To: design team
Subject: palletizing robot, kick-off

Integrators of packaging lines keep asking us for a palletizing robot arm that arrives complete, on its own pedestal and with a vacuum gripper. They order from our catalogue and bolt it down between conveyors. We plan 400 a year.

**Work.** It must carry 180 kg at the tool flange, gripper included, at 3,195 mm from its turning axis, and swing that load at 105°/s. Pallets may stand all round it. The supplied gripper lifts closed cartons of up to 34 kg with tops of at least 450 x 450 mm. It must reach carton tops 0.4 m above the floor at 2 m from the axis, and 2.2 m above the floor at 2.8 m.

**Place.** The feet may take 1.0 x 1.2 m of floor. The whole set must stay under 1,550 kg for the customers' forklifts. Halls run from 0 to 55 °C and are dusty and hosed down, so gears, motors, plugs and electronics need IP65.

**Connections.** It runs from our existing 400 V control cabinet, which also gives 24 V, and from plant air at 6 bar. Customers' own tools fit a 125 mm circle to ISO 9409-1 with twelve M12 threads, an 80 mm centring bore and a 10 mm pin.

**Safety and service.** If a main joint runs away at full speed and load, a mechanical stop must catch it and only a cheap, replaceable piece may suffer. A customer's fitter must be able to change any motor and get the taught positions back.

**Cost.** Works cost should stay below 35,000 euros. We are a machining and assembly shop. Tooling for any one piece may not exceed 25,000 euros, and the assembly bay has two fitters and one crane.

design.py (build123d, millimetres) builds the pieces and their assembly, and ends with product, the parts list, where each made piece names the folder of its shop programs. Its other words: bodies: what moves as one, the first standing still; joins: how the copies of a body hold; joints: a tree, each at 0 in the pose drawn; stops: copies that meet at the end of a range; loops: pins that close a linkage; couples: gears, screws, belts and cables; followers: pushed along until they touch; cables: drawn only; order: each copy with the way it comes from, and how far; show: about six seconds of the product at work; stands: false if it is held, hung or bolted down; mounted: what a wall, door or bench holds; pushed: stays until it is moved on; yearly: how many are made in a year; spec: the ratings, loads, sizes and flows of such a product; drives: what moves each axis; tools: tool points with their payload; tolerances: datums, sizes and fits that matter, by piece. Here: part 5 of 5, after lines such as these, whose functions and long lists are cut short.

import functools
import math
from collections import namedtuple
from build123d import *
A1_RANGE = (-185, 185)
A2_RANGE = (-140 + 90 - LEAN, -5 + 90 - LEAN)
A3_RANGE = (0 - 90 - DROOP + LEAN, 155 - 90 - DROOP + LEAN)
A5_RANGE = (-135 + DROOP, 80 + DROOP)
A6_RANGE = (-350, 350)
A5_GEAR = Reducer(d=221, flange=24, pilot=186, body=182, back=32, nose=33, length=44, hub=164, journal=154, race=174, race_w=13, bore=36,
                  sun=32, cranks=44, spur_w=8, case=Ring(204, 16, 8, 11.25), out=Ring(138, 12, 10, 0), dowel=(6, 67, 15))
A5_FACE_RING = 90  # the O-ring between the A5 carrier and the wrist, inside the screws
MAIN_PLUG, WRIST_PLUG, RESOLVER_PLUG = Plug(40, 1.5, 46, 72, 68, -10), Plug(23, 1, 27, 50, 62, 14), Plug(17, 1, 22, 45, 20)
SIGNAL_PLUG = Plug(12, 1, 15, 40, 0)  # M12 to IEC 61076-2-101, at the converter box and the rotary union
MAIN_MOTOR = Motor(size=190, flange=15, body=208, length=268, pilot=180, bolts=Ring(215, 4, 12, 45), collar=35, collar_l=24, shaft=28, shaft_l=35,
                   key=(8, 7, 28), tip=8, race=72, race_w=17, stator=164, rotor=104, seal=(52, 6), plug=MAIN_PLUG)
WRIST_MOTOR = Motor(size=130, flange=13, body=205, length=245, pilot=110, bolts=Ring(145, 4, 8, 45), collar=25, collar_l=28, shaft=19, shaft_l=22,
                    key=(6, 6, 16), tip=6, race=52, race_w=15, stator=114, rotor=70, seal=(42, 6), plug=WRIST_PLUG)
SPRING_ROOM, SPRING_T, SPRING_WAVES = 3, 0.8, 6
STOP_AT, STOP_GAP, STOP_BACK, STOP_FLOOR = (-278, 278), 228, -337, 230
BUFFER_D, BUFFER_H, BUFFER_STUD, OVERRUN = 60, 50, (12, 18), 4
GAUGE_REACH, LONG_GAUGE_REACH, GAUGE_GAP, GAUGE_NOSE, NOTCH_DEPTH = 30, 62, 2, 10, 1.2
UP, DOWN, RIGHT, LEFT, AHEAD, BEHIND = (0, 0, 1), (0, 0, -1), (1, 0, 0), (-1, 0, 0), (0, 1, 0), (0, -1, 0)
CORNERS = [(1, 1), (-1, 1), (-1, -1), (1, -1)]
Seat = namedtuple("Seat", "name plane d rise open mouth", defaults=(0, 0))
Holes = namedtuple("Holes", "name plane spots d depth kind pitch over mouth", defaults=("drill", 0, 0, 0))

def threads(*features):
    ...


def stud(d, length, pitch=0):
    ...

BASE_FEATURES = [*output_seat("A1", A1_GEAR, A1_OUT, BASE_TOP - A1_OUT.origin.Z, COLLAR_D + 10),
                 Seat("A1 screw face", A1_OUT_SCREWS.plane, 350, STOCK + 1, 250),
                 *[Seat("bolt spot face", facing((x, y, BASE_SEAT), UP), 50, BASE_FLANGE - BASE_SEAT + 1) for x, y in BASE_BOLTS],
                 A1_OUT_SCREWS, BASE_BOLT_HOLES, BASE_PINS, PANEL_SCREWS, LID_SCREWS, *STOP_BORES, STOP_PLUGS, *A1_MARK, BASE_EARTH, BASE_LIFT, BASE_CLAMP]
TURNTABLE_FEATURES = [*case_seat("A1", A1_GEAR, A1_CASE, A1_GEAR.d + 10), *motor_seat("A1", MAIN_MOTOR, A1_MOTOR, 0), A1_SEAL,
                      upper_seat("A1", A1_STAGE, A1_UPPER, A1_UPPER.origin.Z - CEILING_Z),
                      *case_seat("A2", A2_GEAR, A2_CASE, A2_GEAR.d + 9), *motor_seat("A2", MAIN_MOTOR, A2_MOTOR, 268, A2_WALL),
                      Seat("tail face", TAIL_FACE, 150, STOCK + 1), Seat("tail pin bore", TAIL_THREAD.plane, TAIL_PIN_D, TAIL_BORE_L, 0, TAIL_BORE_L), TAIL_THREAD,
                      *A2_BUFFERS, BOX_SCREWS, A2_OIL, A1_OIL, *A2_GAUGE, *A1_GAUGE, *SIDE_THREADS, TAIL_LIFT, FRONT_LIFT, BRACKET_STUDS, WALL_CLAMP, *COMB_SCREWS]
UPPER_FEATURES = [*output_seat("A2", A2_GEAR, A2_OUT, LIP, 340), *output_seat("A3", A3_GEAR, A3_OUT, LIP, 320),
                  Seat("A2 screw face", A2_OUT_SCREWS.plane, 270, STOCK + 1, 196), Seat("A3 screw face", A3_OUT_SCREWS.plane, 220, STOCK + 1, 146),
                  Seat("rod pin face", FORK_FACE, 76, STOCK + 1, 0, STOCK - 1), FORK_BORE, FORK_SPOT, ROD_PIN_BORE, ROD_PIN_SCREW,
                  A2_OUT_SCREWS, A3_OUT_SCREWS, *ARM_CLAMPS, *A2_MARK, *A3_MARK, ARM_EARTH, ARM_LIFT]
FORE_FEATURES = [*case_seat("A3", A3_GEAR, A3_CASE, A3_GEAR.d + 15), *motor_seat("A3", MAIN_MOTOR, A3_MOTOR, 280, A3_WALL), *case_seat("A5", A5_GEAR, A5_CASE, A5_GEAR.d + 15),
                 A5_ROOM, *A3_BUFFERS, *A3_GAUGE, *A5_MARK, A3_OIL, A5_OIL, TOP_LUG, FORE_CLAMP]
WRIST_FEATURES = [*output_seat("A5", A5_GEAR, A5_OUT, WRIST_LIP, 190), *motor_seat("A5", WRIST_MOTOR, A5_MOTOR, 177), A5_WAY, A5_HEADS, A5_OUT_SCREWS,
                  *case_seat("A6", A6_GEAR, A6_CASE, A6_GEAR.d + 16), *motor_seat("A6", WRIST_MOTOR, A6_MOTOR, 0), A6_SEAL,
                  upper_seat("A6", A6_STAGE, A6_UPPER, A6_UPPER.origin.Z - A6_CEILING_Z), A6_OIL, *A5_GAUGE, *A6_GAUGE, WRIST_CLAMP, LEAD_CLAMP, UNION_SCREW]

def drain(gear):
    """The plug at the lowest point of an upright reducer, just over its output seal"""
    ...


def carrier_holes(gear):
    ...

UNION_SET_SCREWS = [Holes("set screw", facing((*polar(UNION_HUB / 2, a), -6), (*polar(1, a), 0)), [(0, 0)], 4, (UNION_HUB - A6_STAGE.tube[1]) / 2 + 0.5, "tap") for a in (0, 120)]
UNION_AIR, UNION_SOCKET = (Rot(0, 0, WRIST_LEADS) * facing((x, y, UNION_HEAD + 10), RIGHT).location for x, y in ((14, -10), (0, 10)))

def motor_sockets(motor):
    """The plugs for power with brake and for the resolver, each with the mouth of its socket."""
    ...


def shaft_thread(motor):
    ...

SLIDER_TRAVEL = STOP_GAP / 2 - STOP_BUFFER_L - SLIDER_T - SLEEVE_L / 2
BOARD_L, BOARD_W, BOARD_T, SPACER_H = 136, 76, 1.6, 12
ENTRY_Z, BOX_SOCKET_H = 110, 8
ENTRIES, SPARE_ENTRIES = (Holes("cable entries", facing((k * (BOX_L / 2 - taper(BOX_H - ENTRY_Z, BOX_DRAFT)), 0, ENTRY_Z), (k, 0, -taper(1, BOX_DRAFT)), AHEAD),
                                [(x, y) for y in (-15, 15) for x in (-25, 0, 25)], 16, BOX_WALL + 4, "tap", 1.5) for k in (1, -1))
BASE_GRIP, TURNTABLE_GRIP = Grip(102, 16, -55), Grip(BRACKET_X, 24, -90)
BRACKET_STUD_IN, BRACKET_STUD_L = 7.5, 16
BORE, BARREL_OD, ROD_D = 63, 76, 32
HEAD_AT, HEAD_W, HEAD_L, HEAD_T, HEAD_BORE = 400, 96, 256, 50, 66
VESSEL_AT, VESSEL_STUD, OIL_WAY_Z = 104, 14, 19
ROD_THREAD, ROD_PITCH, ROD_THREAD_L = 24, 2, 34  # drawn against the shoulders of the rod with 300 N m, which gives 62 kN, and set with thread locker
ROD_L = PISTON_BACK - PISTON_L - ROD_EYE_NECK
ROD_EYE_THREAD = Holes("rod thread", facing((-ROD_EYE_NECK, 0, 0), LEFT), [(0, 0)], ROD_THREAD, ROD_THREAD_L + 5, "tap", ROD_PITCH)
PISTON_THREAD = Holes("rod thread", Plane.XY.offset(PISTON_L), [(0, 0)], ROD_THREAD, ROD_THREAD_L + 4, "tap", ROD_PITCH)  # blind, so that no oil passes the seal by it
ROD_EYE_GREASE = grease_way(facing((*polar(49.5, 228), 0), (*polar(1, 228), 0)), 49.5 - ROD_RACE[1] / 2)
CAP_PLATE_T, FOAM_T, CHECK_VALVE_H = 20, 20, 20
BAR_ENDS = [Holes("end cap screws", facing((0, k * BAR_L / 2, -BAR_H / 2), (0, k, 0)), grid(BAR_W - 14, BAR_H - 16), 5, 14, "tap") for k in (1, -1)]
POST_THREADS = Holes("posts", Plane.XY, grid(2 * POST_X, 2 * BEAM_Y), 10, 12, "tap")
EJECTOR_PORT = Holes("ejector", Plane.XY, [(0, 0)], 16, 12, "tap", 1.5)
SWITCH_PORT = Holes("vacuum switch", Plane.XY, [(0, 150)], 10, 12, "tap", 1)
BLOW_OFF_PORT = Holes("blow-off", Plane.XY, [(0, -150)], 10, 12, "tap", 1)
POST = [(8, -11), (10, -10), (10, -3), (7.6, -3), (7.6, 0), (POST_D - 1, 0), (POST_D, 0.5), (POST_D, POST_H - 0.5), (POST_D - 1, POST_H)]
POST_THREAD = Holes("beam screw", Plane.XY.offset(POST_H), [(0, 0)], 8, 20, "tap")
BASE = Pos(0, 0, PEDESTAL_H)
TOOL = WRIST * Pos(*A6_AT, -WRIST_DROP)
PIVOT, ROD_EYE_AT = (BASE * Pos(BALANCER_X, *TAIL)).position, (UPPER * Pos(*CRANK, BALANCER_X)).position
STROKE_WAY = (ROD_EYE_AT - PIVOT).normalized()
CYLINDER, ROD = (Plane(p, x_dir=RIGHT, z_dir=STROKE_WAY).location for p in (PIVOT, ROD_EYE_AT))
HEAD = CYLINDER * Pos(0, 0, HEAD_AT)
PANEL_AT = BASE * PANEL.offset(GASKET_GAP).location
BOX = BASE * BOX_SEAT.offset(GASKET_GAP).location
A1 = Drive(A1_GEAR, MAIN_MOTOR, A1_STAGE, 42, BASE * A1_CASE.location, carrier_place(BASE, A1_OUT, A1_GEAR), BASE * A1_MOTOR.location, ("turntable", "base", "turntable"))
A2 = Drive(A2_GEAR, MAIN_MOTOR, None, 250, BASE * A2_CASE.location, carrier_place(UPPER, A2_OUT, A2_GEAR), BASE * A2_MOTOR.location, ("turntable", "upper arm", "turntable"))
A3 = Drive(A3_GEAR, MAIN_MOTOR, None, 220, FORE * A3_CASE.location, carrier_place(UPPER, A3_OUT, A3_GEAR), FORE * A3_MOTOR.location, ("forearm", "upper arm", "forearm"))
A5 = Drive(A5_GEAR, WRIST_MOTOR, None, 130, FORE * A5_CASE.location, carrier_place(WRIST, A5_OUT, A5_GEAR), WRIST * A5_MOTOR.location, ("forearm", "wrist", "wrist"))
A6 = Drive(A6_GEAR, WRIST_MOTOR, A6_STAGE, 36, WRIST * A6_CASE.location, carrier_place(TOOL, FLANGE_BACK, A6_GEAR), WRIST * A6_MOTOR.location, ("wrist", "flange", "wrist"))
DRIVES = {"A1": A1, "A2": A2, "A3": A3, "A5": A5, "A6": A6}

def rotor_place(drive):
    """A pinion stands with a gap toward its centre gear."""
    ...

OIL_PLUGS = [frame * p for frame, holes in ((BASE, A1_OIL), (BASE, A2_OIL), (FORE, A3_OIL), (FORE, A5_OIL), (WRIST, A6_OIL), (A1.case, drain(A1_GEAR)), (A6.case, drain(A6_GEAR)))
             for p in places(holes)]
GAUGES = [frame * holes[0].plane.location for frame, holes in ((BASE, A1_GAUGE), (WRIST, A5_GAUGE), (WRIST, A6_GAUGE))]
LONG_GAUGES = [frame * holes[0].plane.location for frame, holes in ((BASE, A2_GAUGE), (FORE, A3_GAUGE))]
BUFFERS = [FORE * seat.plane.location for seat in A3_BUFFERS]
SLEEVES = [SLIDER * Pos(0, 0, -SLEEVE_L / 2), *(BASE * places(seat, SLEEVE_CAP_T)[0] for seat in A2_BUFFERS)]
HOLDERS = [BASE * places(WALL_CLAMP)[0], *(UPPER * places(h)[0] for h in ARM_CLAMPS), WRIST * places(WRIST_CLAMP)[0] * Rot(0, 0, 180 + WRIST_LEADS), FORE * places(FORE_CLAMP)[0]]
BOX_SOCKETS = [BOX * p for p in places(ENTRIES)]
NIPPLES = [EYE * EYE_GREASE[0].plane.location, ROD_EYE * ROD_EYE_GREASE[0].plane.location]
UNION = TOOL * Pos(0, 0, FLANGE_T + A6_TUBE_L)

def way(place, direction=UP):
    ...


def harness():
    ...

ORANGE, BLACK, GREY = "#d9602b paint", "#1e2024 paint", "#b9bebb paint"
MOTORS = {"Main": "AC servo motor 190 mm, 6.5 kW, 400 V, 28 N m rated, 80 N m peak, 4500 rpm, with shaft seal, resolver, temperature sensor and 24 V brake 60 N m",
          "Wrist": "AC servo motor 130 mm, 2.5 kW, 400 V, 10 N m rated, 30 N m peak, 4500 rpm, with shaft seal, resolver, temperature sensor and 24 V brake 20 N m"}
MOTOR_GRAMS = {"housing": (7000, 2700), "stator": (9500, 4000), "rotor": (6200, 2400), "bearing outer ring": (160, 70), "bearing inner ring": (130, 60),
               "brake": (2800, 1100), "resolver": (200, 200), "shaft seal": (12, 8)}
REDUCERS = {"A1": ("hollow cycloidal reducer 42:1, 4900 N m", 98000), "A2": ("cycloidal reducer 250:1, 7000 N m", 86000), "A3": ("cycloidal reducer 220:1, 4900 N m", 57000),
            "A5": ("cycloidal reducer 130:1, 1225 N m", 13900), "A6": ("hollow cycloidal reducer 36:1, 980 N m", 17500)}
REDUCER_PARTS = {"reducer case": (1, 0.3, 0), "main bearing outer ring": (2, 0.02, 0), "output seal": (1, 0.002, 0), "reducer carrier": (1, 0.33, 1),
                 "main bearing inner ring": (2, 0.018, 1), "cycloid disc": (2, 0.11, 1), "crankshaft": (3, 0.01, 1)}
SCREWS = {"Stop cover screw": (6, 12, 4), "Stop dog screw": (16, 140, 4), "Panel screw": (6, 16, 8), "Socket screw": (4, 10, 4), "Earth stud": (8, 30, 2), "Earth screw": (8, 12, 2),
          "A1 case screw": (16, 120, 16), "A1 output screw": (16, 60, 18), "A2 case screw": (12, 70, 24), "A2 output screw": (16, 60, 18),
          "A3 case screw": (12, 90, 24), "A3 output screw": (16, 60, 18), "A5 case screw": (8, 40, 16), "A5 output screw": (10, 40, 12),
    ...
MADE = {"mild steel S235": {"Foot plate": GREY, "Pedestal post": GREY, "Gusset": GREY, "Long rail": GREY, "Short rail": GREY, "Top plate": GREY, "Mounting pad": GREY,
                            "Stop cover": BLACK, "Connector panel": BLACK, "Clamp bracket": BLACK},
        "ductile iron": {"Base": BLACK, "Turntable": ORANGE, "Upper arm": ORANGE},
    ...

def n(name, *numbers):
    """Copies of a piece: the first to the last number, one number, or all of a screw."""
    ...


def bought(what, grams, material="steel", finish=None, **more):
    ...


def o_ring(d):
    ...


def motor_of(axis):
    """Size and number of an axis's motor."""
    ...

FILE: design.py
def pieces():
    out = {name: {"folder": name.lower().replace(" ", "_"), "material": material, "finish": finish} for material, group in MADE.items() for name, finish in group.items()}
    out |= {name: {"bought": f"ISO4762 M{d}x{length}" + " 10.9" * (d >= 8)} for name, (d, length, _) in SCREWS.items()}
    for axis, (unit, grams) in REDUCERS.items():
        drive = DRIVES[axis]
        out |= {f"{axis} {part}": bought(unit, grams * share) for part, (_, share, _) in REDUCER_PARTS.items()}
        out[f"{axis} reducer case"]["finish"] = ORANGE
        out[f"{axis} reducer carrier"]["threads"] = threads(carrier_holes(drive.gear)[0])
        out[f"{axis} output seal"] |= {"material": "rubber FKM", "finish": "black rubber"}
        out[f"{axis} case O-ring"] = o_ring(drive.gear.pilot)
        if drive.stage:
            out |= {f"{axis} centre gear": bought(unit, grams * 0.07), f"{axis} centre bearing outer ring": bought(unit, grams * 0.003),
                    f"{axis} centre bearing inner ring": bought(unit, grams * 0.003), f"{axis} pinion washer": bought(f"shaft end washer for M{drive.motor.tip}", 2.8 * drive.motor.tip),
                    f"{axis} tube seal": bought("radial lip seal FKM {} x {} x {}".format(drive.stage.tube[1], *drive.stage.seal), 50, "rubber FKM", "black rubber"),
                    f"{axis} tube O-ring": o_ring(drive.gear.bore),
                    f"{axis} wave spring": bought(f"bearing preload wave spring for a {drive.stage.upper[1]} bore, free height 7, {drive.stage.upper[1] * 4} N at {SPRING_ROOM}",
                                                  16 if drive is A1 else 6, "spring steel", "blackened steel", flexible=True)}
            out[f"{axis} reducer case"]["threads"] = threads(drain(drive.gear))
        else:
            out[f"{axis} input gear"] = bought(unit, 500)
    for k, (size, motor) in enumerate((("Main", MAIN_MOTOR), ("Wrist", WRIST_MOTOR))):
        out |= {f"{size} motor {part}": bought(MOTORS[size], grams[k]) for part, grams in MOTOR_GRAMS.items()}
        sockets = [Holes("socket", Plane(socket), [(0, 0)], plug.thread, 12, "tap", plug.pitch) for plug, socket in motor_sockets(motor)]
        out[f"{size} motor housing"] |= {"material": "aluminium", "finish": BLACK, "threads": threads(*sockets)}
        out[f"{size} motor shaft seal"] |= {"material": "rubber FKM", "finish": "black rubber"}
        out[f"{size} motor stator"]["finish"] = "copper"
        out[f"{size} motor rotor"]["threads"] = threads(shaft_thread(motor))
        out |= {f"{size} pilot O-ring": o_ring(motor.pilot), f"{size} shaft key": bought("parallel key DIN 6885 A {} x {} x {}".format(*motor.key), math.prod(motor.key) / 140)}
    out["Piston"]["threads"] = threads(PISTON_THREAD)
    signal_thread = lambda mouth: threads(Holes("socket", Plane(mouth), [(0, 0)], SIGNAL_PLUG.thread, 12, "tap", SIGNAL_PLUG.pitch))
    for name, what in (("Box", "8 poles, A-coded"), ("Data", "5 poles, B-coded")):
        out[f"{name} socket"] = bought(f"M12 panel socket with leads, {what}, IP67", 20, "brass", "zinc steel", threads=stud(16, 8, 1.5) + signal_thread(Pos(0, 0, BOX_SOCKET_H)))
    out["Rod eye"]["threads"] = threads(ROD_EYE_THREAD, ROD_EYE_GREASE[0])
    out["Piston rod"]["threads"] = stud(ROD_THREAD, ROD_THREAD_L, ROD_PITCH) + [{"male": True, "d": ROD_THREAD, "pitch": ROD_PITCH, "from": [0, 0, ROD_L], "to": [0, 0, ROD_L + ROD_THREAD_L]}]
    out["Hanger"]["threads"] = stud(10, -POST[0][1]) + threads(POST_THREAD)
    out["Suction bar"]["threads"] = threads(POST_THREADS, EJECTOR_PORT, SWITCH_PORT, BLOW_OFF_PORT, *BAR_ENDS)
    for name, what, grams in (("Tail", "sealed spherical roller bearing BS2-2208-2RS", 570), ("Rod", "sealed spherical roller bearing BS2-2206-2RS", 340),
                              ("A1 upper", "ball bearing 61822", 500), ("A6 upper", "ball bearing 61815", 150)):
        out |= {f"{name} bearing {ring} ring": bought(what, grams / 2) for ring in ("outer", "inner")}
    for name, plug, what, grams in (("Main power", MAIN_PLUG, "power plug, 630 V 70 A, with brake pair", 380), ("Wrist power", WRIST_PLUG, "power plug, 630 V 30 A, with brake pair", 110),
                                    ("Resolver", RESOLVER_PLUG, "signal plug, 12 poles, 60 V 3 A", 55), ("Box", SIGNAL_PLUG, "shielded plug, 8 poles, A-coded, 30 V 2 A", 25),
                                    ("Data", SIGNAL_PLUG, "shielded plug, 5 poles, B-coded, 60 V 4 A", 25), ("Tool", SIGNAL_PLUG, "signal plug, 12 poles, 30 V 1.5 A", 25)):
        out[f"{name} plug"] = bought(f"keyed M{plug.thread} {what}", grams, "zinc", "zinc steel", threads=stud(plug.thread, 10, plug.pitch))
    for name, reach in (("Gauge", GAUGE_REACH), ("Long gauge", LONG_GAUGE_REACH)):
        what = f"mastering gauge cartridge with sprung pin and cap, reach {reach}"
        out |= {f"{name} cartridge": bought(what, 40 + reach / 2, finish="#d8d6cc plastic", threads=stud(12, 10, 1)), f"{name} pin": bought(what, 2 + reach / 10)}
    for name, d in (("Accumulator", 20), ("End port", 16), ("Pressure gauge", 10)):
        out[f"{name} seal"] = bought(f"bonded seal M{d}, steel ring with an FKM lip", d / 7, finish="zinc steel")
    connector = "heavy-duty motor connector, size 24 B, 690 V 70 A"
    union = "rotary union with slip ring and torque arm, one air passage for 10 mm hose at 10 bar, 12 circuits of 2 A, 300 rpm, IP65"
    return out | {
        "Floor anchor": bought("chemical anchor M16 with nut and washer", 160, finish="zinc steel"),
        "Base pin": {"bought": "ISO2338 20x50"}, "Flat-sided base pin": bought("diamond locating pin 20 x 50, hardened", 100), "Limiter washer": {"bought": "ISO7089 M6"},
        "Base washer": {"bought": "ISO7089 M24"}, "Base bolt": {"bought": "ISO4017 M24x55"}, "Earth nut": {"bought": "ISO4032 M8"},
        "Main dowel": bought("diamond locating pin 12 x 30, hardened", 23), "Wrist dowel": bought("diamond locating pin 6 x 16, hardened", 3), "Tool pin": {"bought": "ISO2338 10x24"},
        "Stop rod screw": {"bought": "ISO4026 M12x12"}, "Sleeve stud": {"bought": "ISO4026 M12x30"}, "Union set screw": {"bought": "ISO4026 M4x6"},
        "A5 output washer": {"bought": "ISO7089 M10"}, "Earth washer": {"bought": "ISO7089 M8"}, "A6 tube pin": {"bought": "ISO2338 4x10"},
        "Serrated washer": bought("serrated lock washer DIN 6798 A 8.4", 0.7, "spring steel", "zinc steel"),
        "Rotary union rotor": bought(union, 450, "aluminium", threads=threads(*UNION_SET_SCREWS)),
        "Rotary union stator": bought(union, 300, "aluminium", BLACK, threads=signal_thread(UNION_SOCKET)),
        "A1 tube bush": bought("edge bush for a 90 bore", 11, "TPU", "black plastic"),
        "A1 buffer": bought("self-adhesive polyurethane pad 25 x 2", 1, "TPU", "black rubber"),
        "Buffer": bought("polyurethane stop buffer 60 x 50 on a steel plate with an M12 stud", 260, "TPU", "#d8d6cc plastic", threads=stud(*BUFFER_STUD)),
        "Motor socket": bought(connector, 320, "aluminium", BLACK),
        "Motor connector hood": bought(connector, 480, "aluminium", "#d5d8da paint"),
        "Connector lever": bought(connector, 45, finish="zinc steel"),
        "Signal socket": bought("M23 signal connector, 17 poles, 24 V", 140, "brass", "zinc steel", threads=stud(20, 14, 1.5)),
        "Air inlet": bought("bulkhead push-in fitting for 10 mm hose", 60, "brass", "zinc steel", threads=stud(20, 14, 1.5)),
        "Socket nut": bought("lock nut M20 x 1.5", 12, "brass", threads=threads(Holes("nut", Plane.XY.offset(6), [(0, 0)], 20, 6, "tap", 1.5))),
        "Oil plug": bought("magnetic taper plug DIN 906 M16 x 1.5, coated with sealant", 12, finish="zinc steel", threads=stud(16, 9, 1.5)),
        "Grease nipple": bought("grease nipple DIN 71412 A M6", 3, finish="zinc steel", threads=stud(6, 5.5)),
        "Earth lug": bought("ring terminal M8 for 6 mm2", 4, "copper", "zinc steel"),
        "Base grommet": bought("rubber edge strip 29 x 4, 280 long", 40, "rubber NBR", "black rubber"),
        "Turntable grommet": bought("rubber edge strip 29 x 4, 310 long", 45, "rubber NBR", "black rubber"),
        "Forearm grommet": bought("rubber edge strip 38 x 4, 340 long", 60, "rubber NBR", "black rubber"),
        "Lead grommet": bought("rubber sleeve grommet 60 x 52 x 26", 22, "rubber NBR", "black rubber"),
        "A5 face O-ring": o_ring(A5_FACE_RING + 2), "Rod wiper": bought("rod wiper 32 x 42 x 5", 6, "rubber NBR", "black rubber"),
        "Harness holder": bought("hinged cable clamp 54 mm with rubber liner, on an M8 stud", 50, "PA6", "black plastic", threads=stud(8, 9)),
        **{name: bought(f"split cable clamp with a rubber insert for nine leads, reach {grip.reach}, on an M12 stud", 220, "PA6", "black plastic", threads=stud(12, grip.stud))
           for name, grip in (("Base clamp", BASE_GRIP), ("Turntable clamp", TURNTABLE_GRIP))},
        "Clamp nut": {"bought": "ISO7040 M12"}, "Bracket nut": {"bought": "ISO7040 M6"},
        "Bracket stud": bought(f"stud DIN 939 M6 x {BRACKET_STUD_L}, 8.8", 4.5, finish="zinc steel", threads=[stud(6, BRACKET_STUD_IN)[0] | {"from": [0, 0, BRACKET_STUD_L]}]),
        "Lead clamp": bought("block clamp 16 mm on an M8 stud", 50, "PA6", "black plastic", threads=stud(8, 13)),
        "Hose gland": bought("cable gland M32 x 1.5 with a two-hole insert", 35, "PA6", "black plastic", threads=stud(32, 10, 1.5)),
        "Board spacer": bought("hexagon spacer M3 x 12, male and female", 3, "brass", threads=stud(3, 6) + threads(Holes("screw", Plane.XY.offset(SPACER_H), [(0, 0)], 3, 8))),
        "Lead comb": bought("split row clamp for six 8 mm leads", 24, "PA6", "black plastic"),
        "Blanking plug": bought("blanking plug M16 x 1.5 for the entry of an external axis", 18, "brass", "zinc steel", threads=stud(16, 8, 1.5)),
        "Box vent": bought("membrane vent M16 x 1.5, IP68", 18, "brass", "zinc steel", threads=stud(16, 8, 1.5)),
        "Rod eye circlip": bought("internal circlip DIN 472 62 x 2", 12, "spring steel", "blackened steel", flexible=True),
        "Tail washer": bought("hardened washer 50 x 21 x 5", 63),
        "Breather": bought("breather filter M10 x 1, 3 micron, water-repellent, 150 l/min, thread coated with sealant", 25, "brass", "zinc steel", threads=stud(10, 6, 1)),
        "Rod guide O-ring": o_ring(HEAD_BORE),
        "Rod step seal": bought("hydraulic rod step seal ISO 7425-2 32 x 43 x 4.2, polyurethane with energiser, 400 bar", 3, "TPU", "black rubber"),
        "Rod seal": bought("hydraulic U-cup rod seal ISO 5597 32 x 40 x 6, polyurethane, 400 bar", 3, "TPU", "black rubber"),
        "Piston seal": bought("hydraulic piston glide seal ISO 7425-1 63 x 52 x 4.2, polyurethane with energiser, 400 bar", 5, "TPU", "black rubber"),
        "Rod band": bought("guide band 32 x 35 x 9.5, bronze-filled PTFE, cut", 4, "PTFE", "brown plastic", flexible=True),
        "Piston band": bought("guide band 63 x 60 x 9.5, bronze-filled PTFE, cut", 8, "PTFE", "brown plastic", flexible=True),
        "Accumulator": bought("hydraulic diaphragm accumulator 0.95 l, 330 bar, nitrogen", 3900, finish=BLACK, threads=stud(20, VESSEL_STUD, 1.5)),
        "Pressure gauge": bought("pressure gauge 50 mm, 400 bar", 130, finish="zinc steel", threads=stud(10, 10, 1)),
        "Fill valve": bought("oil fill and bleed coupling M16 x 1.5 with check valve, 400 bar", 60, finish="zinc steel", threads=stud(16, 12, 1.5)),
        "Bursting disc": bought("screw-in bursting disc M16 x 1.5, 275 bar", 50, finish="zinc steel", threads=stud(16, 12, 1.5)),
        "Ejector": bought("multistage vacuum ejector with filter and silencer, 6 bar, 350 l/min", 420, "aluminium", threads=stud(16, 10, 1.5)),
        "Non-return valve": bought("vacuum non-return valve M16 x 1.5", 25, "aluminium",
                                   threads=stud(16, 10, 1.5) + threads(EJECTOR_PORT._replace(plane=Plane.XY.offset(CHECK_VALVE_H)))),
        "Blow-off fitting": bought("push-in fitting M10 x 1 with check valve, for 6 mm hose", 14, "brass", "#2456c4 plastic", threads=stud(10, 8, 1)),
        "Vacuum switch": bought("vacuum switch 24 V, IP65", 45, "PA6", "black plastic", threads=stud(10, 9, 1)),
        "Solenoid valve": bought("double 3/2 solenoid valve 24 V 3 W, suction normally open, blow-off normally shut, IP65", 190, "aluminium")}


def reducer_parts(axis, side=None):
    return [c for part, (count, _, on) in REDUCER_PARTS.items() if side in (None, on) for c in n(f"{axis} {part}", 1, count)]


def motor_parts(axis, turning):
    size, k = motor_of(axis)
    single = ("rotor",) if turning else ("housing", "stator", "brake", "resolver", "shaft seal")  # the brake's disc and the resolver's rotor turn with the shaft
    return [f"{size} motor {part}-{k}" for part in single] + n(f"{size} motor bearing {'inner' if turning else 'outer'} ring", 2 * k - 1, 2 * k)


def firsts(*names):
    return [c for name in names for c in n(name)]


def gauge_parts(name, k):
    return [f"{name} cartridge-{k}", f"{name} pin-{k}"]


def bodies():
    out = {"base": ["Base-1", "A1 cable tube-1", "A1 tube bush-1"],
           "trailing stop": [*n("Stop slider", 1, 2), "Crush sleeve-1"],
           "turntable": firsts("Turntable", "Stop dog", "Stop dog screw", "Converter box", "Box screw", "Converter board", "Board screw", "Box gasket", "Box lid", "Box lid screw",
                               "Tail pin", "Tail pin screw", "Tail bearing inner ring", "Tail washer", "Harness holder", "Turntable grommet", "Box foot gasket", "Comb screw",
                               "Data socket", "Data plug", "Clamp bracket", "Turntable clamp", "Clamp nut") + n("Bracket stud", 1, 2) + n("Bracket nut", 1, 2)
           + n("Limiter washer", 9, 16) + n("Board spacer", 1, 4) + n("Box socket", 1, 5) + n("Box plug", 1, 5) + n("Blanking plug", 1, 5) + n("Box vent") + n("Oil plug", 1, 4) + n("Oil plug", 11)
           + gauge_parts("Gauge", 1) + gauge_parts("Long gauge", 1) + n("Crush sleeve", 2, 3) + n("Sleeve cap", 1, 4) + n("Sleeve stud", 1, 2) + n("Lead comb", 1, 2),
           "upper arm": firsts("Upper arm", "Rod pin", "Rod pin screw", "Rod bearing inner ring", "Rod spacer") + n("Harness holder", 2, 3) + ["Earth lug-4", "Serrated washer-4", "Earth screw-2"],
           "forearm": ["Forearm-1", "Harness holder-5", "Lead grommet-1"] + gauge_parts("Long gauge", 2) + n("Forearm grommet", 1, 2) + n("Oil plug", 5, 8) + n("Buffer", 1, 2),
           "wrist": ["Wrist housing-1", "A5 face O-ring-1", "Harness holder-4", "Lead clamp-1"] + gauge_parts("Gauge", 2) + gauge_parts("Gauge", 3) + n("Oil plug", 9, 10)
           + n("Oil plug", 12) + n("A5 output washer", 1, A5_GEAR.out.count) + firsts("Rotary union stator", "Torque arm screw", "Tool plug"),
           "flange": firsts("Tool flange", "A6 cable tube", "Adapter plate", "Hose gland", "Tool pin", "Tool screw", "Beam screw", "Hanger screw", "End cap screw", "Valve screw")
           + n("Hanger", 1, 8) + n("Bar end cap", 1, 4) + firsts("A6 tube pin", "Rotary union rotor") + n("Union set screw", 1, 2)
           + [c for name in ("Cross beam", "Suction bar", "Foam mat", "Non-return valve", "Ejector", "Blow-off fitting", "Vacuum switch", "Solenoid valve") for c in n(name, 1, 2)],
           "balancer": firsts("Balancer eye", "Balancer cap", "Balancer cap screw", "Tail bearing outer ring", "Balancer barrel", "Balancer head", "Rod guide", "Rod guide screw",
                              "Rod guide O-ring", "Rod band", "Rod step seal", "Rod seal", "Rod wiper", "Grease nipple", "Pressure gauge", "Pressure gauge seal", "Fill valve",
                              "Bursting disc", "Breather") + n("Accumulator", 1, 2) + n("Accumulator seal", 1, 2) + n("End port seal", 1, 2),
           "balancer rod": firsts("Piston", "Piston seal", "Piston rod", "Rod eye", "Rod bearing outer ring", "Rod eye circlip") + n("Piston band", 1, 2) + n("Grease nipple", 2)}
    for i, (axis, drive) in enumerate(DRIVES.items()):
        (size, k), (case, carrier, seat) = motor_of(axis), drive.bodies
        out[case] += reducer_parts(axis, 0) + firsts(f"{axis} case screw", f"{axis} case O-ring")
        out[carrier] += reducer_parts(axis, 1) + n(f"{axis} output screw") + n(f"{size} dowel", k)
        out[seat] += motor_parts(axis, False) + n(f"{size} pilot O-ring", k) + n(f"{size} motor screw", 4 * k - 3, 4 * k) + n(f"{size} power plug", k) + n("Resolver plug", i + 1)
        out[f"{axis} rotor"] = motor_parts(axis, True) + n(f"{size} shaft key", k) + n(f"{size} shaft screw", k)
        if drive.stage:
            out[f"{axis} rotor"] += firsts(f"{axis} pinion", f"{axis} pinion washer")
            out[f"{axis} centre gear"] = firsts(f"{axis} centre gear", f"{axis} centre bearing inner ring", f"{axis} upper bearing inner ring")
            out[carrier] += firsts(f"{axis} centre bearing outer ring", f"{axis} tube O-ring")
            out[case] += firsts(f"{axis} tube seal", f"{axis} upper bearing outer ring", f"{axis} wave spring")
        else:
            out[f"{axis} rotor"] += n(f"{axis} input gear")
    return out


def hinge(name, on, moves, at, axis, span=None):
    return {"name": name, "type": "hinge", "on": on, "moves": moves, "at": list(at), "axis": list(axis), **({"range": list(span)} if span else {})}


def joints():
    """Stops stand just past the ranges of A1, A2 and A3. A5 and A6 have none; the controller keeps the flange level and the gripper off the turntable."""
    out = [hinge("A1", "base", "turntable", A1.case.position, UP, A1_RANGE), hinge("A2", "turntable", "upper arm", A2.case.position, LEFT, A2_RANGE),
           hinge("A3", "upper arm", "forearm", A3.case.position, LEFT, A3_RANGE), hinge("A5", "forearm", "wrist", A5.case.position, LEFT, A5_RANGE),
           hinge("A6", "wrist", "flange", A6.case.position, UP, A6_RANGE), hinge("balancer swing", "turntable", "balancer", PIVOT, RIGHT, (-18, 13)),
           {"name": "balancer stroke", "type": "slide", "on": "balancer", "moves": "balancer rod", "at": list(HEAD.position), "axis": list(STROKE_WAY), "range": [-10, 250]},
           {"name": "trailing stop", "type": "slide", "on": "base", "moves": "trailing stop", "at": list((BASE * Pos(0, *STOP_AT)).position), "axis": RIGHT,
            "range": [-SLIDER_TRAVEL, SLIDER_TRAVEL]}]
    for axis, drive in DRIVES.items():
        out.append(hinge(f"{axis} rotor", drive.bodies[2], f"{axis} rotor", drive.seat.position, way(drive.seat)))
        if drive.stage:
            out.append(hinge(f"{axis} centre gear", drive.bodies[0], f"{axis} centre gear", drive.case.position, UP))
    return out


def couples():
    out = []
    for axis, drive in DRIVES.items():
        follows, sun = (f"{axis} centre gear",) * 2 if drive.stage else (f"{axis} rotor", f"{axis} input gear")
        out.append({"follows": follows, "drive": axis, "ratio": drive.ratio * (1 if axis in ("A2", "A5") else -1), "between": firsts(sun, f"{axis} crankshaft"), "unit": True})
        if drive.stage:
            out.append({"follows": f"{axis} rotor", "drive": follows, "ratio": -drive.stage.wheel / drive.stage.pinion, "between": firsts(f"{axis} pinion", sun)})
    return out


def joins():
    out = [["Balancer barrel-1", "Balancer eye-1", "weld"], ["Balancer barrel-1", "Balancer head-1", "weld"],
           ["Base pin-1", "Mounting pad-1", "press"], ["Flat-sided base pin-1", "Mounting pad-3", "press"], ["Tool pin-1", "Tool flange-1", "press"],
           ["A1 tube seal-1", "Turntable-1", "press"], ["A6 tube seal-1", "Wrist housing-1", "press"], ["Rod wiper-1", "Rod guide-1", "press"],
           ["Turntable grommet-1", "Turntable-1", "glue"], ["Lead grommet-1", "Forearm-1", "glue"], ["A1 tube bush-1", "A1 cable tube-1", "press"],
           ["A6 tube pin-1", "A6 reducer carrier-1", "press"], ["Tail pin-1", "Turntable-1", "press"], ["Base grommet-1", "Base-1", "glue"]]
    for k, (i, j) in enumerate(CORNERS, 1):  # MAG welds
        gussets = n("Gusset", 2 * k - 1, 2 * k)
        out += [[f"Pedestal post-{k}", other, "weld"] for other in (f"Foot plate-{k}", f"Long rail-{1 + (i < 0)}", f"Short rail-{1 + (j < 0)}", "Top plate-1", *gussets)]
        out += [[gusset, f"Foot plate-{k}", "weld"] for gusset in gussets] + [[f"Mounting pad-{k}", "Top plate-1", "weld"]]
    for k in (1, 2):
        out += [[f"Foam mat-{k}", f"Suction bar-{k}", "glue"], [f"A1 buffer-{k}", "Base-1", "glue"], [f"Forearm grommet-{k}", "Forearm-1", "glue"]]
        out += [[f"Stop slider-{k}", "Crush sleeve-1", "press"], *([cap, f"Crush sleeve-{k + 1}", "press"] for cap in n("Sleeve cap", 2 * k - 1, 2 * k))]
        out += [[f"{rail} rail-{k}", "Top plate-1", "weld"] for rail in ("Long", "Short")]
    for (axis, drive), link in zip(DRIVES.items(), firsts("Base", "Upper arm", "Upper arm", "Wrist housing", "Tool flange")):
        size, k = motor_of(axis)
        out += [[f"{size} dowel-{k}", link, "press"]]
        if drive.stage:
            out += [[f"{axis} cable tube-1", f"{axis} reducer carrier-1", "press"], [f"{axis} upper bearing inner ring-1", f"{axis} centre gear-1", "press"]]
    return out


def put(copies, direction=None, travel=60):
    copies = [copies] if isinstance(copies, str) and copies[0] == "@" else n(copies) if isinstance(copies, str) else copies
    return {"put": copies, **({"from": list(direction), "travel": travel} if direction else {})}


def fit(name, where, *numbers):
    """Plugs, buffers and the like, each along its own axis."""
    return [put(n(name, k), way(where[k - 1]), 25) for k in numbers]


def fit_gauge(name, where, k):
    return put(gauge_parts(name, k), way(where[k - 1]), LONG_GAUGE_REACH if where is LONG_GAUGES else GAUGE_REACH)


def lowered(name, count, height):
    """Brought in from ahead and from behind, then let down."""
    return [{"put": n(name, first, first + count // 2 - 1), "path": [[0, 0, height], [0, y, 0]]} for first, y in ((1, 500), (count // 2 + 1, -500))]


def group(name, *steps):
    return {"group": name, "steps": list(steps)}


def gasket(name, direction, first, last):
    """A gasket goes on with its washers captive in its holes."""
    return [group(name.lower(), put(name), put(n("Limiter washer", first, last), direction, 10)), put(f"@{name.lower()}", direction, 10)]


def earth_steps(k, screw, direction, travel):
    return [put(copy, direction, travel) for copy in (n("Earth lug", k), n("Serrated washer", k), [screw])]


def a2_stop_steps(k):
    out, back = way(SLEEVES[k]), way(SLEEVES[k], DOWN)
    return [group(f"A2 stop {k}", put(n("Crush sleeve", k + 1)), put(n("Sleeve cap", 2 * k - 1), back), put(n("Sleeve cap", 2 * k), out), put(n("Sleeve stud", k), back)),
            put(f"@A2 stop {k}", out, 25)]

def reducer_steps(axis):
    drive = DRIVES[axis]
    out, back = way(drive.case), way(drive.case, DOWN)
    unit, upper, tube = reducer_parts(axis), [], []
    if drive.stage:
        unit += firsts(f"{axis} centre gear", f"{axis} centre bearing outer ring", f"{axis} centre bearing inner ring")
        upper = [put(firsts(f"{axis} upper bearing outer ring", f"{axis} upper bearing inner ring"), back), put(f"{axis} wave spring", back)] + [put("A6 tube pin", out)] * (drive is A6)
        tube = [group(f"{axis} tube", put(f"{axis} cable tube"), put(f"{axis} tube O-ring", back, 300)), put(f"@{axis} tube", out, 300), put(f"{axis} tube seal", back, 50),
                *fit("Oil plug", OIL_PLUGS, 11 if drive is A1 else 12)]
    return [group(f"{axis} reducer", put(unit), *upper, put(f"{axis} case O-ring", back, 130)),
            put(f"@{axis} reducer", out, 200), put(f"{axis} case screw", out, 140), *tube]


def motor_steps(axis):
    drive, (size, k), i = DRIVES[axis], motor_of(axis), list(DRIVES).index(axis)
    tip = way(drive.seat, DOWN)
    gear = [put(f"{axis} pinion", tip), put(f"{axis} pinion washer", tip)] if drive.stage else [put(f"{axis} input gear", tip)]
    return [group(f"{axis} motor", put(motor_parts(axis, False) + motor_parts(axis, True)), put(n(f"{size} pilot O-ring", k), tip, 80),
                  put(n(f"{size} shaft key", k), way(rotor_place(drive), RIGHT), 20), *gear, put(n(f"{size} shaft screw", k), tip, 100)),
            put(f"@{axis} motor", way(drive.seat), 320), put(n(f"{size} motor screw", 4 * k - 3, 4 * k), way(drive.seat)),
            {"put": n(f"{size} power plug", k) + n("Resolver plug", i + 1), "path": [[12 * v for v in way(drive.seat, RIGHT)], [250 * v for v in way(drive.seat)]]}]


def order():
    panel, behind_panel, box, forward, rearward = way(PANEL_AT), way(PANEL_AT, DOWN), way(BOX), way(CYLINDER), way(CYLINDER, DOWN)
    return [
        put(n("Foot plate", 1, 4)), put(n("Pedestal post", 1, 4), UP), put(n("Gusset", 1, 8), UP), put(n("Long rail", 1, 2), UP, 200), put(n("Short rail", 1, 2), UP, 200),
        put("Top plate", UP), put(n("Mounting pad", 1, 4), UP), put(firsts("Base pin", "Flat-sided base pin"), UP), *lowered("Floor anchor", 16, 170),

        group("column", put("Turntable"), *gasket("Box foot gasket", box, 9, 12), put("Converter box", box, 40), put("Box screw", box), put(n("Board spacer", 1, 4), box), put("Converter board", box, 135),
              put("Board screw", box), put([*n("Box socket", 1, 5), "Data socket-1"], way(BOX_SOCKETS[0]), 12), put([*n("Blanking plug", 1, 5), "Box vent-1"], way(BOX * SPARE_ENTRIES.plane.location), 12),
              *gasket("Box gasket", box, 13, 16), put("Box lid", box, 10), put("Box lid screw", box, 20),
              *reducer_steps("A1"), put("A1 tube bush", UP, 20), put("Stop dog", DOWN), put("Stop dog screw", DOWN, 150),
              group("base", put("Base"), put(n("Main dowel", 1), UP), put(["A1 buffer-1"], RIGHT), put(["A1 buffer-2"], LEFT),
                    group("slider", put("Crush sleeve"), put(["Stop slider-1"], LEFT), put(["Stop slider-2"], RIGHT)),
                    put("@slider", UP, 110), put(n("Stop rod", 1, 2), RIGHT, 300), put(n("Stop rod screw", 1, 2), RIGHT), put("Stop cover", UP), put("Stop cover screw", UP)),
              put("@base", DOWN, 200), put("A1 output screw", DOWN, 250), *earth_steps(3, "Earth screw-1", DOWN, 200), put("Base grommet", DOWN, 200), put("Base clamp", DOWN, 200)),
        put("@column", UP), *lowered("Base washer", 8, 20), *lowered("Base bolt", 8, 70),
        group("panel", put("Connector panel"), put(["Motor socket-1", *n("Connector lever", 1, 2)], panel), put("Socket screw", panel), put([*n("Signal socket", 1, 2), "Air inlet-1"], panel),
              put(n("Socket nut", 1, 3), behind_panel), *earth_steps(1, "Earth stud-1", behind_panel, 60), *earth_steps(2, "Earth stud-2", behind_panel, 60),
              *(put(n(*copies), panel) for copies in (("Serrated washer", 5, 6), ("Earth nut", 1, 2), ("Earth washer", 1), ("Earth washer", 2), ("Serrated washer", 7), ("Earth nut", 3)))),
        *gasket("Panel gasket", panel, 1, 8), put("@panel", panel), put("Panel screw", panel), put("Motor connector hood", panel),

        *fit("Oil plug", OIL_PLUGS, 1, 2, 3, 4), fit_gauge("Gauge", GAUGES, 1), fit_gauge("Long gauge", LONG_GAUGES, 1), put("Turntable grommet", RIGHT), *fit("Harness holder", HOLDERS, 1),
        put(n("Bracket stud", 1, 2), UP, 300), group("turntable clamp", put("Clamp bracket"), put("Turntable clamp", LEFT), put("Clamp nut", RIGHT)),
        put("@turntable clamp", UP, 300), put(n("Bracket nut", 1, 2), UP, 300),
        put([*n("Box plug", 1, 5), "Data plug-1"], way(BOX_SOCKETS[0]), 12), put(n("Lead comb", 1, 2), RIGHT), put("Comb screw", RIGHT),
        *motor_steps("A1"), *reducer_steps("A2"), *a2_stop_steps(1), *a2_stop_steps(2),
        group("upper arm", put("Upper arm"), put(n("Main dowel", 2, 3), LEFT)), put("@upper arm", RIGHT, 100), put("A2 output screw", RIGHT, 180), *motor_steps("A2"),
        *fit("Harness holder", HOLDERS, 2, 3), *earth_steps(4, "Earth screw-2", RIGHT, 180),

        group("forearm", put("Forearm"), *fit("Oil plug", OIL_PLUGS, 5, 6, 7, 8), fit_gauge("Long gauge", LONG_GAUGES, 2), *reducer_steps("A3"), *reducer_steps("A5"), put("A5 face O-ring", LEFT),
              *fit("Buffer", BUFFERS, 1, 2), *fit("Harness holder", HOLDERS, 5), put(n("Forearm grommet", 1, 2), RIGHT), put("Lead grommet", LEFT)),
        put("@forearm", LEFT, 120), put("A3 output screw", RIGHT, 160), *motor_steps("A3"),
        group("wrist", put("Wrist housing"), put(n("Wrist dowel", 1), RIGHT), *fit("Oil plug", OIL_PLUGS, 9, 10), put("Lead clamp", RIGHT), *reducer_steps("A6"),
              put(firsts("Rotary union rotor", "Rotary union stator"), UP, 110), *fit("Union set screw", [UNION * holes.plane.location for holes in UNION_SET_SCREWS], 1, 2),
              put("Torque arm screw", UP), put("Tool plug", way(UNION_SOCKET), 12), *fit("Harness holder", HOLDERS, 4),
              fit_gauge("Gauge", GAUGES, 2), fit_gauge("Gauge", GAUGES, 3),
              group("flange", put("Tool flange"), put("Tool pin", DOWN), put(n("Wrist dowel", 2), UP)), put("@flange", DOWN), put("A6 output screw", DOWN), *motor_steps("A6")),
        put("@wrist", LEFT, 160), put(n("A5 output washer", 1, A5_GEAR.out.count), LEFT), put("A5 output screw", LEFT), *motor_steps("A5"),

        group("balancer", put("Balancer eye"), put("Balancer barrel", forward), put("Balancer head", forward),
              group("piston", put("Piston rod"),
                    group("rod guide", put("Rod guide"), put("Rod guide O-ring", rearward), put("Rod seal", forward), put("Rod step seal", rearward), put("Rod band", rearward),
                          put("Rod wiper", forward)),
                    put("@rod guide", rearward, 400), put("Piston", rearward), put("Piston seal", rearward), put(["Piston band-1"], rearward), put(["Piston band-2"], forward)),
              put("@piston", forward, 400), put("Rod guide screw", forward), put("Rod eye", forward), put("Rod spacer", RIGHT),
              put(firsts("Rod bearing outer ring", "Rod bearing inner ring"), RIGHT), put("Rod eye circlip", RIGHT), put(firsts("Tail bearing outer ring", "Tail bearing inner ring"), RIGHT, 80),
              put(n("Accumulator seal", 1, 2), rearward, 10), put(n("Accumulator", 1, 2), rearward, 20), put("Pressure gauge seal", RIGHT), put("Pressure gauge", RIGHT),
              put(["End port seal-1"], way(HEAD, BEHIND)), put("Bursting disc", way(HEAD, BEHIND)), put(["End port seal-2"], way(HEAD, AHEAD)), put("Fill valve", way(HEAD, AHEAD)),
              *fit("Grease nipple", NIPPLES, 1, 2), put("Breather", way(CYLINDER, AHEAD))),
        put("Tail pin", RIGHT),
        {"put": ["@balancer"], "turn": {"at": list(PIVOT), "axis": RIGHT, "angle": -16}, "from": RIGHT, "travel": 150},
        put("Tail washer", RIGHT), put("Tail pin screw", RIGHT, 200), put("Balancer cap", RIGHT), put("Balancer cap screw", RIGHT),
        put("Rod pin", RIGHT, 130), put("Rod pin screw", RIGHT),

        put("Adapter plate", DOWN), put("Tool screw", DOWN), put("Hose gland", DOWN),
        group("gripper", put(n("Suction bar", 1, 2)), put(["Bar end cap-1", "Bar end cap-4"], AHEAD), put(n("Bar end cap", 2, 3), BEHIND),
              put(n("End cap screw", 1, 4) + n("End cap screw", 13, 16), AHEAD), put(n("End cap screw", 5, 12), BEHIND), put(n("Foam mat", 1, 2), DOWN),
              put(n("Non-return valve", 1, 2) + n("Blow-off fitting", 1, 2) + n("Vacuum switch", 1, 2), UP), put(n("Ejector", 1, 2), UP),
              put(n("Hanger", 1, 8), UP), put(n("Cross beam", 1, 2), UP), put("Hanger screw", UP),
              put(["Solenoid valve-1"], AHEAD), put(n("Valve screw", 1, 2), AHEAD), put(["Solenoid valve-2"], BEHIND), put(n("Valve screw", 3, 4), BEHIND)),
        put("@gripper", DOWN), put("Beam screw", DOWN)]


def level(a1, a2, a3, a6, seconds):
    """A move that keeps the flange level."""
    return {"move": {"A1": a1, "A2": a2, "A3": a3, "A5": -a2 - a3, "A6": a6}, "seconds": seconds}


product = {
    "name": "Five-axis palletizing industrial robot arm with pedestal and vacuum gripper",
    "yearly": 400,
    "pieces": pieces(),
    "bodies": bodies(),
    "joins": joins(),
    "joints": joints(),
    "loops": [{"between": ["balancer rod", "upper arm"], "at": list(ROD_EYE_AT), "axis": RIGHT}],
    "couples": couples(),
    "followers": [{"joint": "trailing stop", "between": [plate, "Stop dog-1"], "pushed": True} for plate in n("Stop slider", 1, 2)],
    "stops": [{"joint": "trailing stop", "at": end, "between": [f"Stop slider-{k}", f"A1 buffer-{k}"]} for k, end in ((1, -SLIDER_TRAVEL), (2, SLIDER_TRAVEL))],
    # The rating of A2 is the drive's alone; the counterbalance carries the rest of the arm's weight.
    # Rated torque is the mean that a motor bears over a cycle, and speed the top speed of a move: both together are a short-time duty, within its peak.
    "drives": [{"joint": axis, "by": ["{} motor stator-{}".format(*motor_of(axis)), "{} motor rotor-{}".format(*motor_of(axis))], "rated": rated, "peak": peak, "speed": speed, "brake": True}
               for axis, rated, peak, speed in (("A1", 4800, 12000, 105), ("A2", 6000, 17000, 107), ("A3", 4900, 12000, 114), ("A5", 1100, 3000, 173), ("A6", 850, 1900, 242))],
    "tools": [{"on": "Tool flange-1", "at": list(TOOL.position), "payload_kg": 180}],  # at the flange, with the gripper; this gripper takes cartons up to 34 kg
    # Supply, all from the cabinet, which also holds the servo amplifiers, the brake outputs and the two-channel stop circuit:
    #   motor rails: one amplifier each, 3 x 400 V, by the 70 A motor socket; all are wound for 1.3 N m/A, which makes 350 V at A2's 4,460 rpm
    #     A1, A2, A3: 22 A rated and 62 A peak, on 4 x 6 mm2 and 70 A plugs; A5, A6: 8 A and 23 A, on 4 x 1.5 mm2 and 30 A plugs
    #   brake rail: 24 V, 5 A in all, a pair in each motor cable; the stop circuit cuts it with the amplifiers
    #   converter rail: 24 V, 0.3 A, with the RS-485 pair in the data cable; by the first signal socket to the converter board
    #   resolvers and temperature sensors: one cable from each motor to its plug on the converter board
    #   tool rail: 24 V, 0.5 A, by the second signal socket and the slip ring to both valves and both vacuum switches; air at 6 bar by the air inlet and the rotary union
    #   earth: from the panel's two studs to the base and the upper arm by their own leads; to turntable, forearm and wrist by the motor cables and the bare motor flanges
    # All leads that cross A1 are PUR robot torsion cables, and the air hose a PU robot hose, rated for +-360 degrees a metre; they are greased and lie untied between the two clamps.
    # Each cable is drawn as one round strand, without the plugs on the board and the fittings of the hoses
    "cables": harness(),
    # The harness is a finished, tested set: it is drawn through from the base with its plugs on, before the panel is shut. Oil is filled last; these are no steps here
    "order": order(),
    "show": [level(0, 48, 5, 0, 1.2), level(0, 15, -10, 0, 0.8), level(-100, 20, -20, 100, 1.3), level(-100, 56, -28, 190, 1), level(-50, -15, 0, 95, 1.2), level(0, 0, 0, 0, 0.9)],
    "tolerances": {name: {"features": [{"at": list(f.plane.offset(f.mouth / 2).origin), "d": f.d, "size": "H8"} for f in features if isinstance(f, Seat) and f.mouth]}
                   for name, features in (("Base", BASE_FEATURES), ("Turntable", TURNTABLE_FEATURES), ("Upper arm", UPPER_FEATURES), ("Forearm", FORE_FEATURES),
                                          ("Wrist housing", WRIST_FEATURES))},
    "stands": False,
    "mounted": n("Foot plate", 1, 4) + n("Floor anchor", 1, 16),
    # Mass: the arm's 1,093 kg, and an estimate of 290 kg for pedestal and gripper.
    # IP65 holds for gear rooms, motors, plugs, converter box and the gripper's valves and switches; the hollow castings are open where the harness passes
    "spec": {"grams": 1383000, "volts": 400, "ip": 65, "celsius": [0, 55], "mates": [["Tool flange-1", "PCD 125"]],
             "flows": [{"of": "hydraulic oil", "bar": 210, "in": list((HEAD * Pos(0, (BORE + ROD_D) / 4, -20)).position), "out": list((HEAD * Pos(0, VESSEL_AT, OIL_WAY_Z)).position), "bore": 8}]},
}
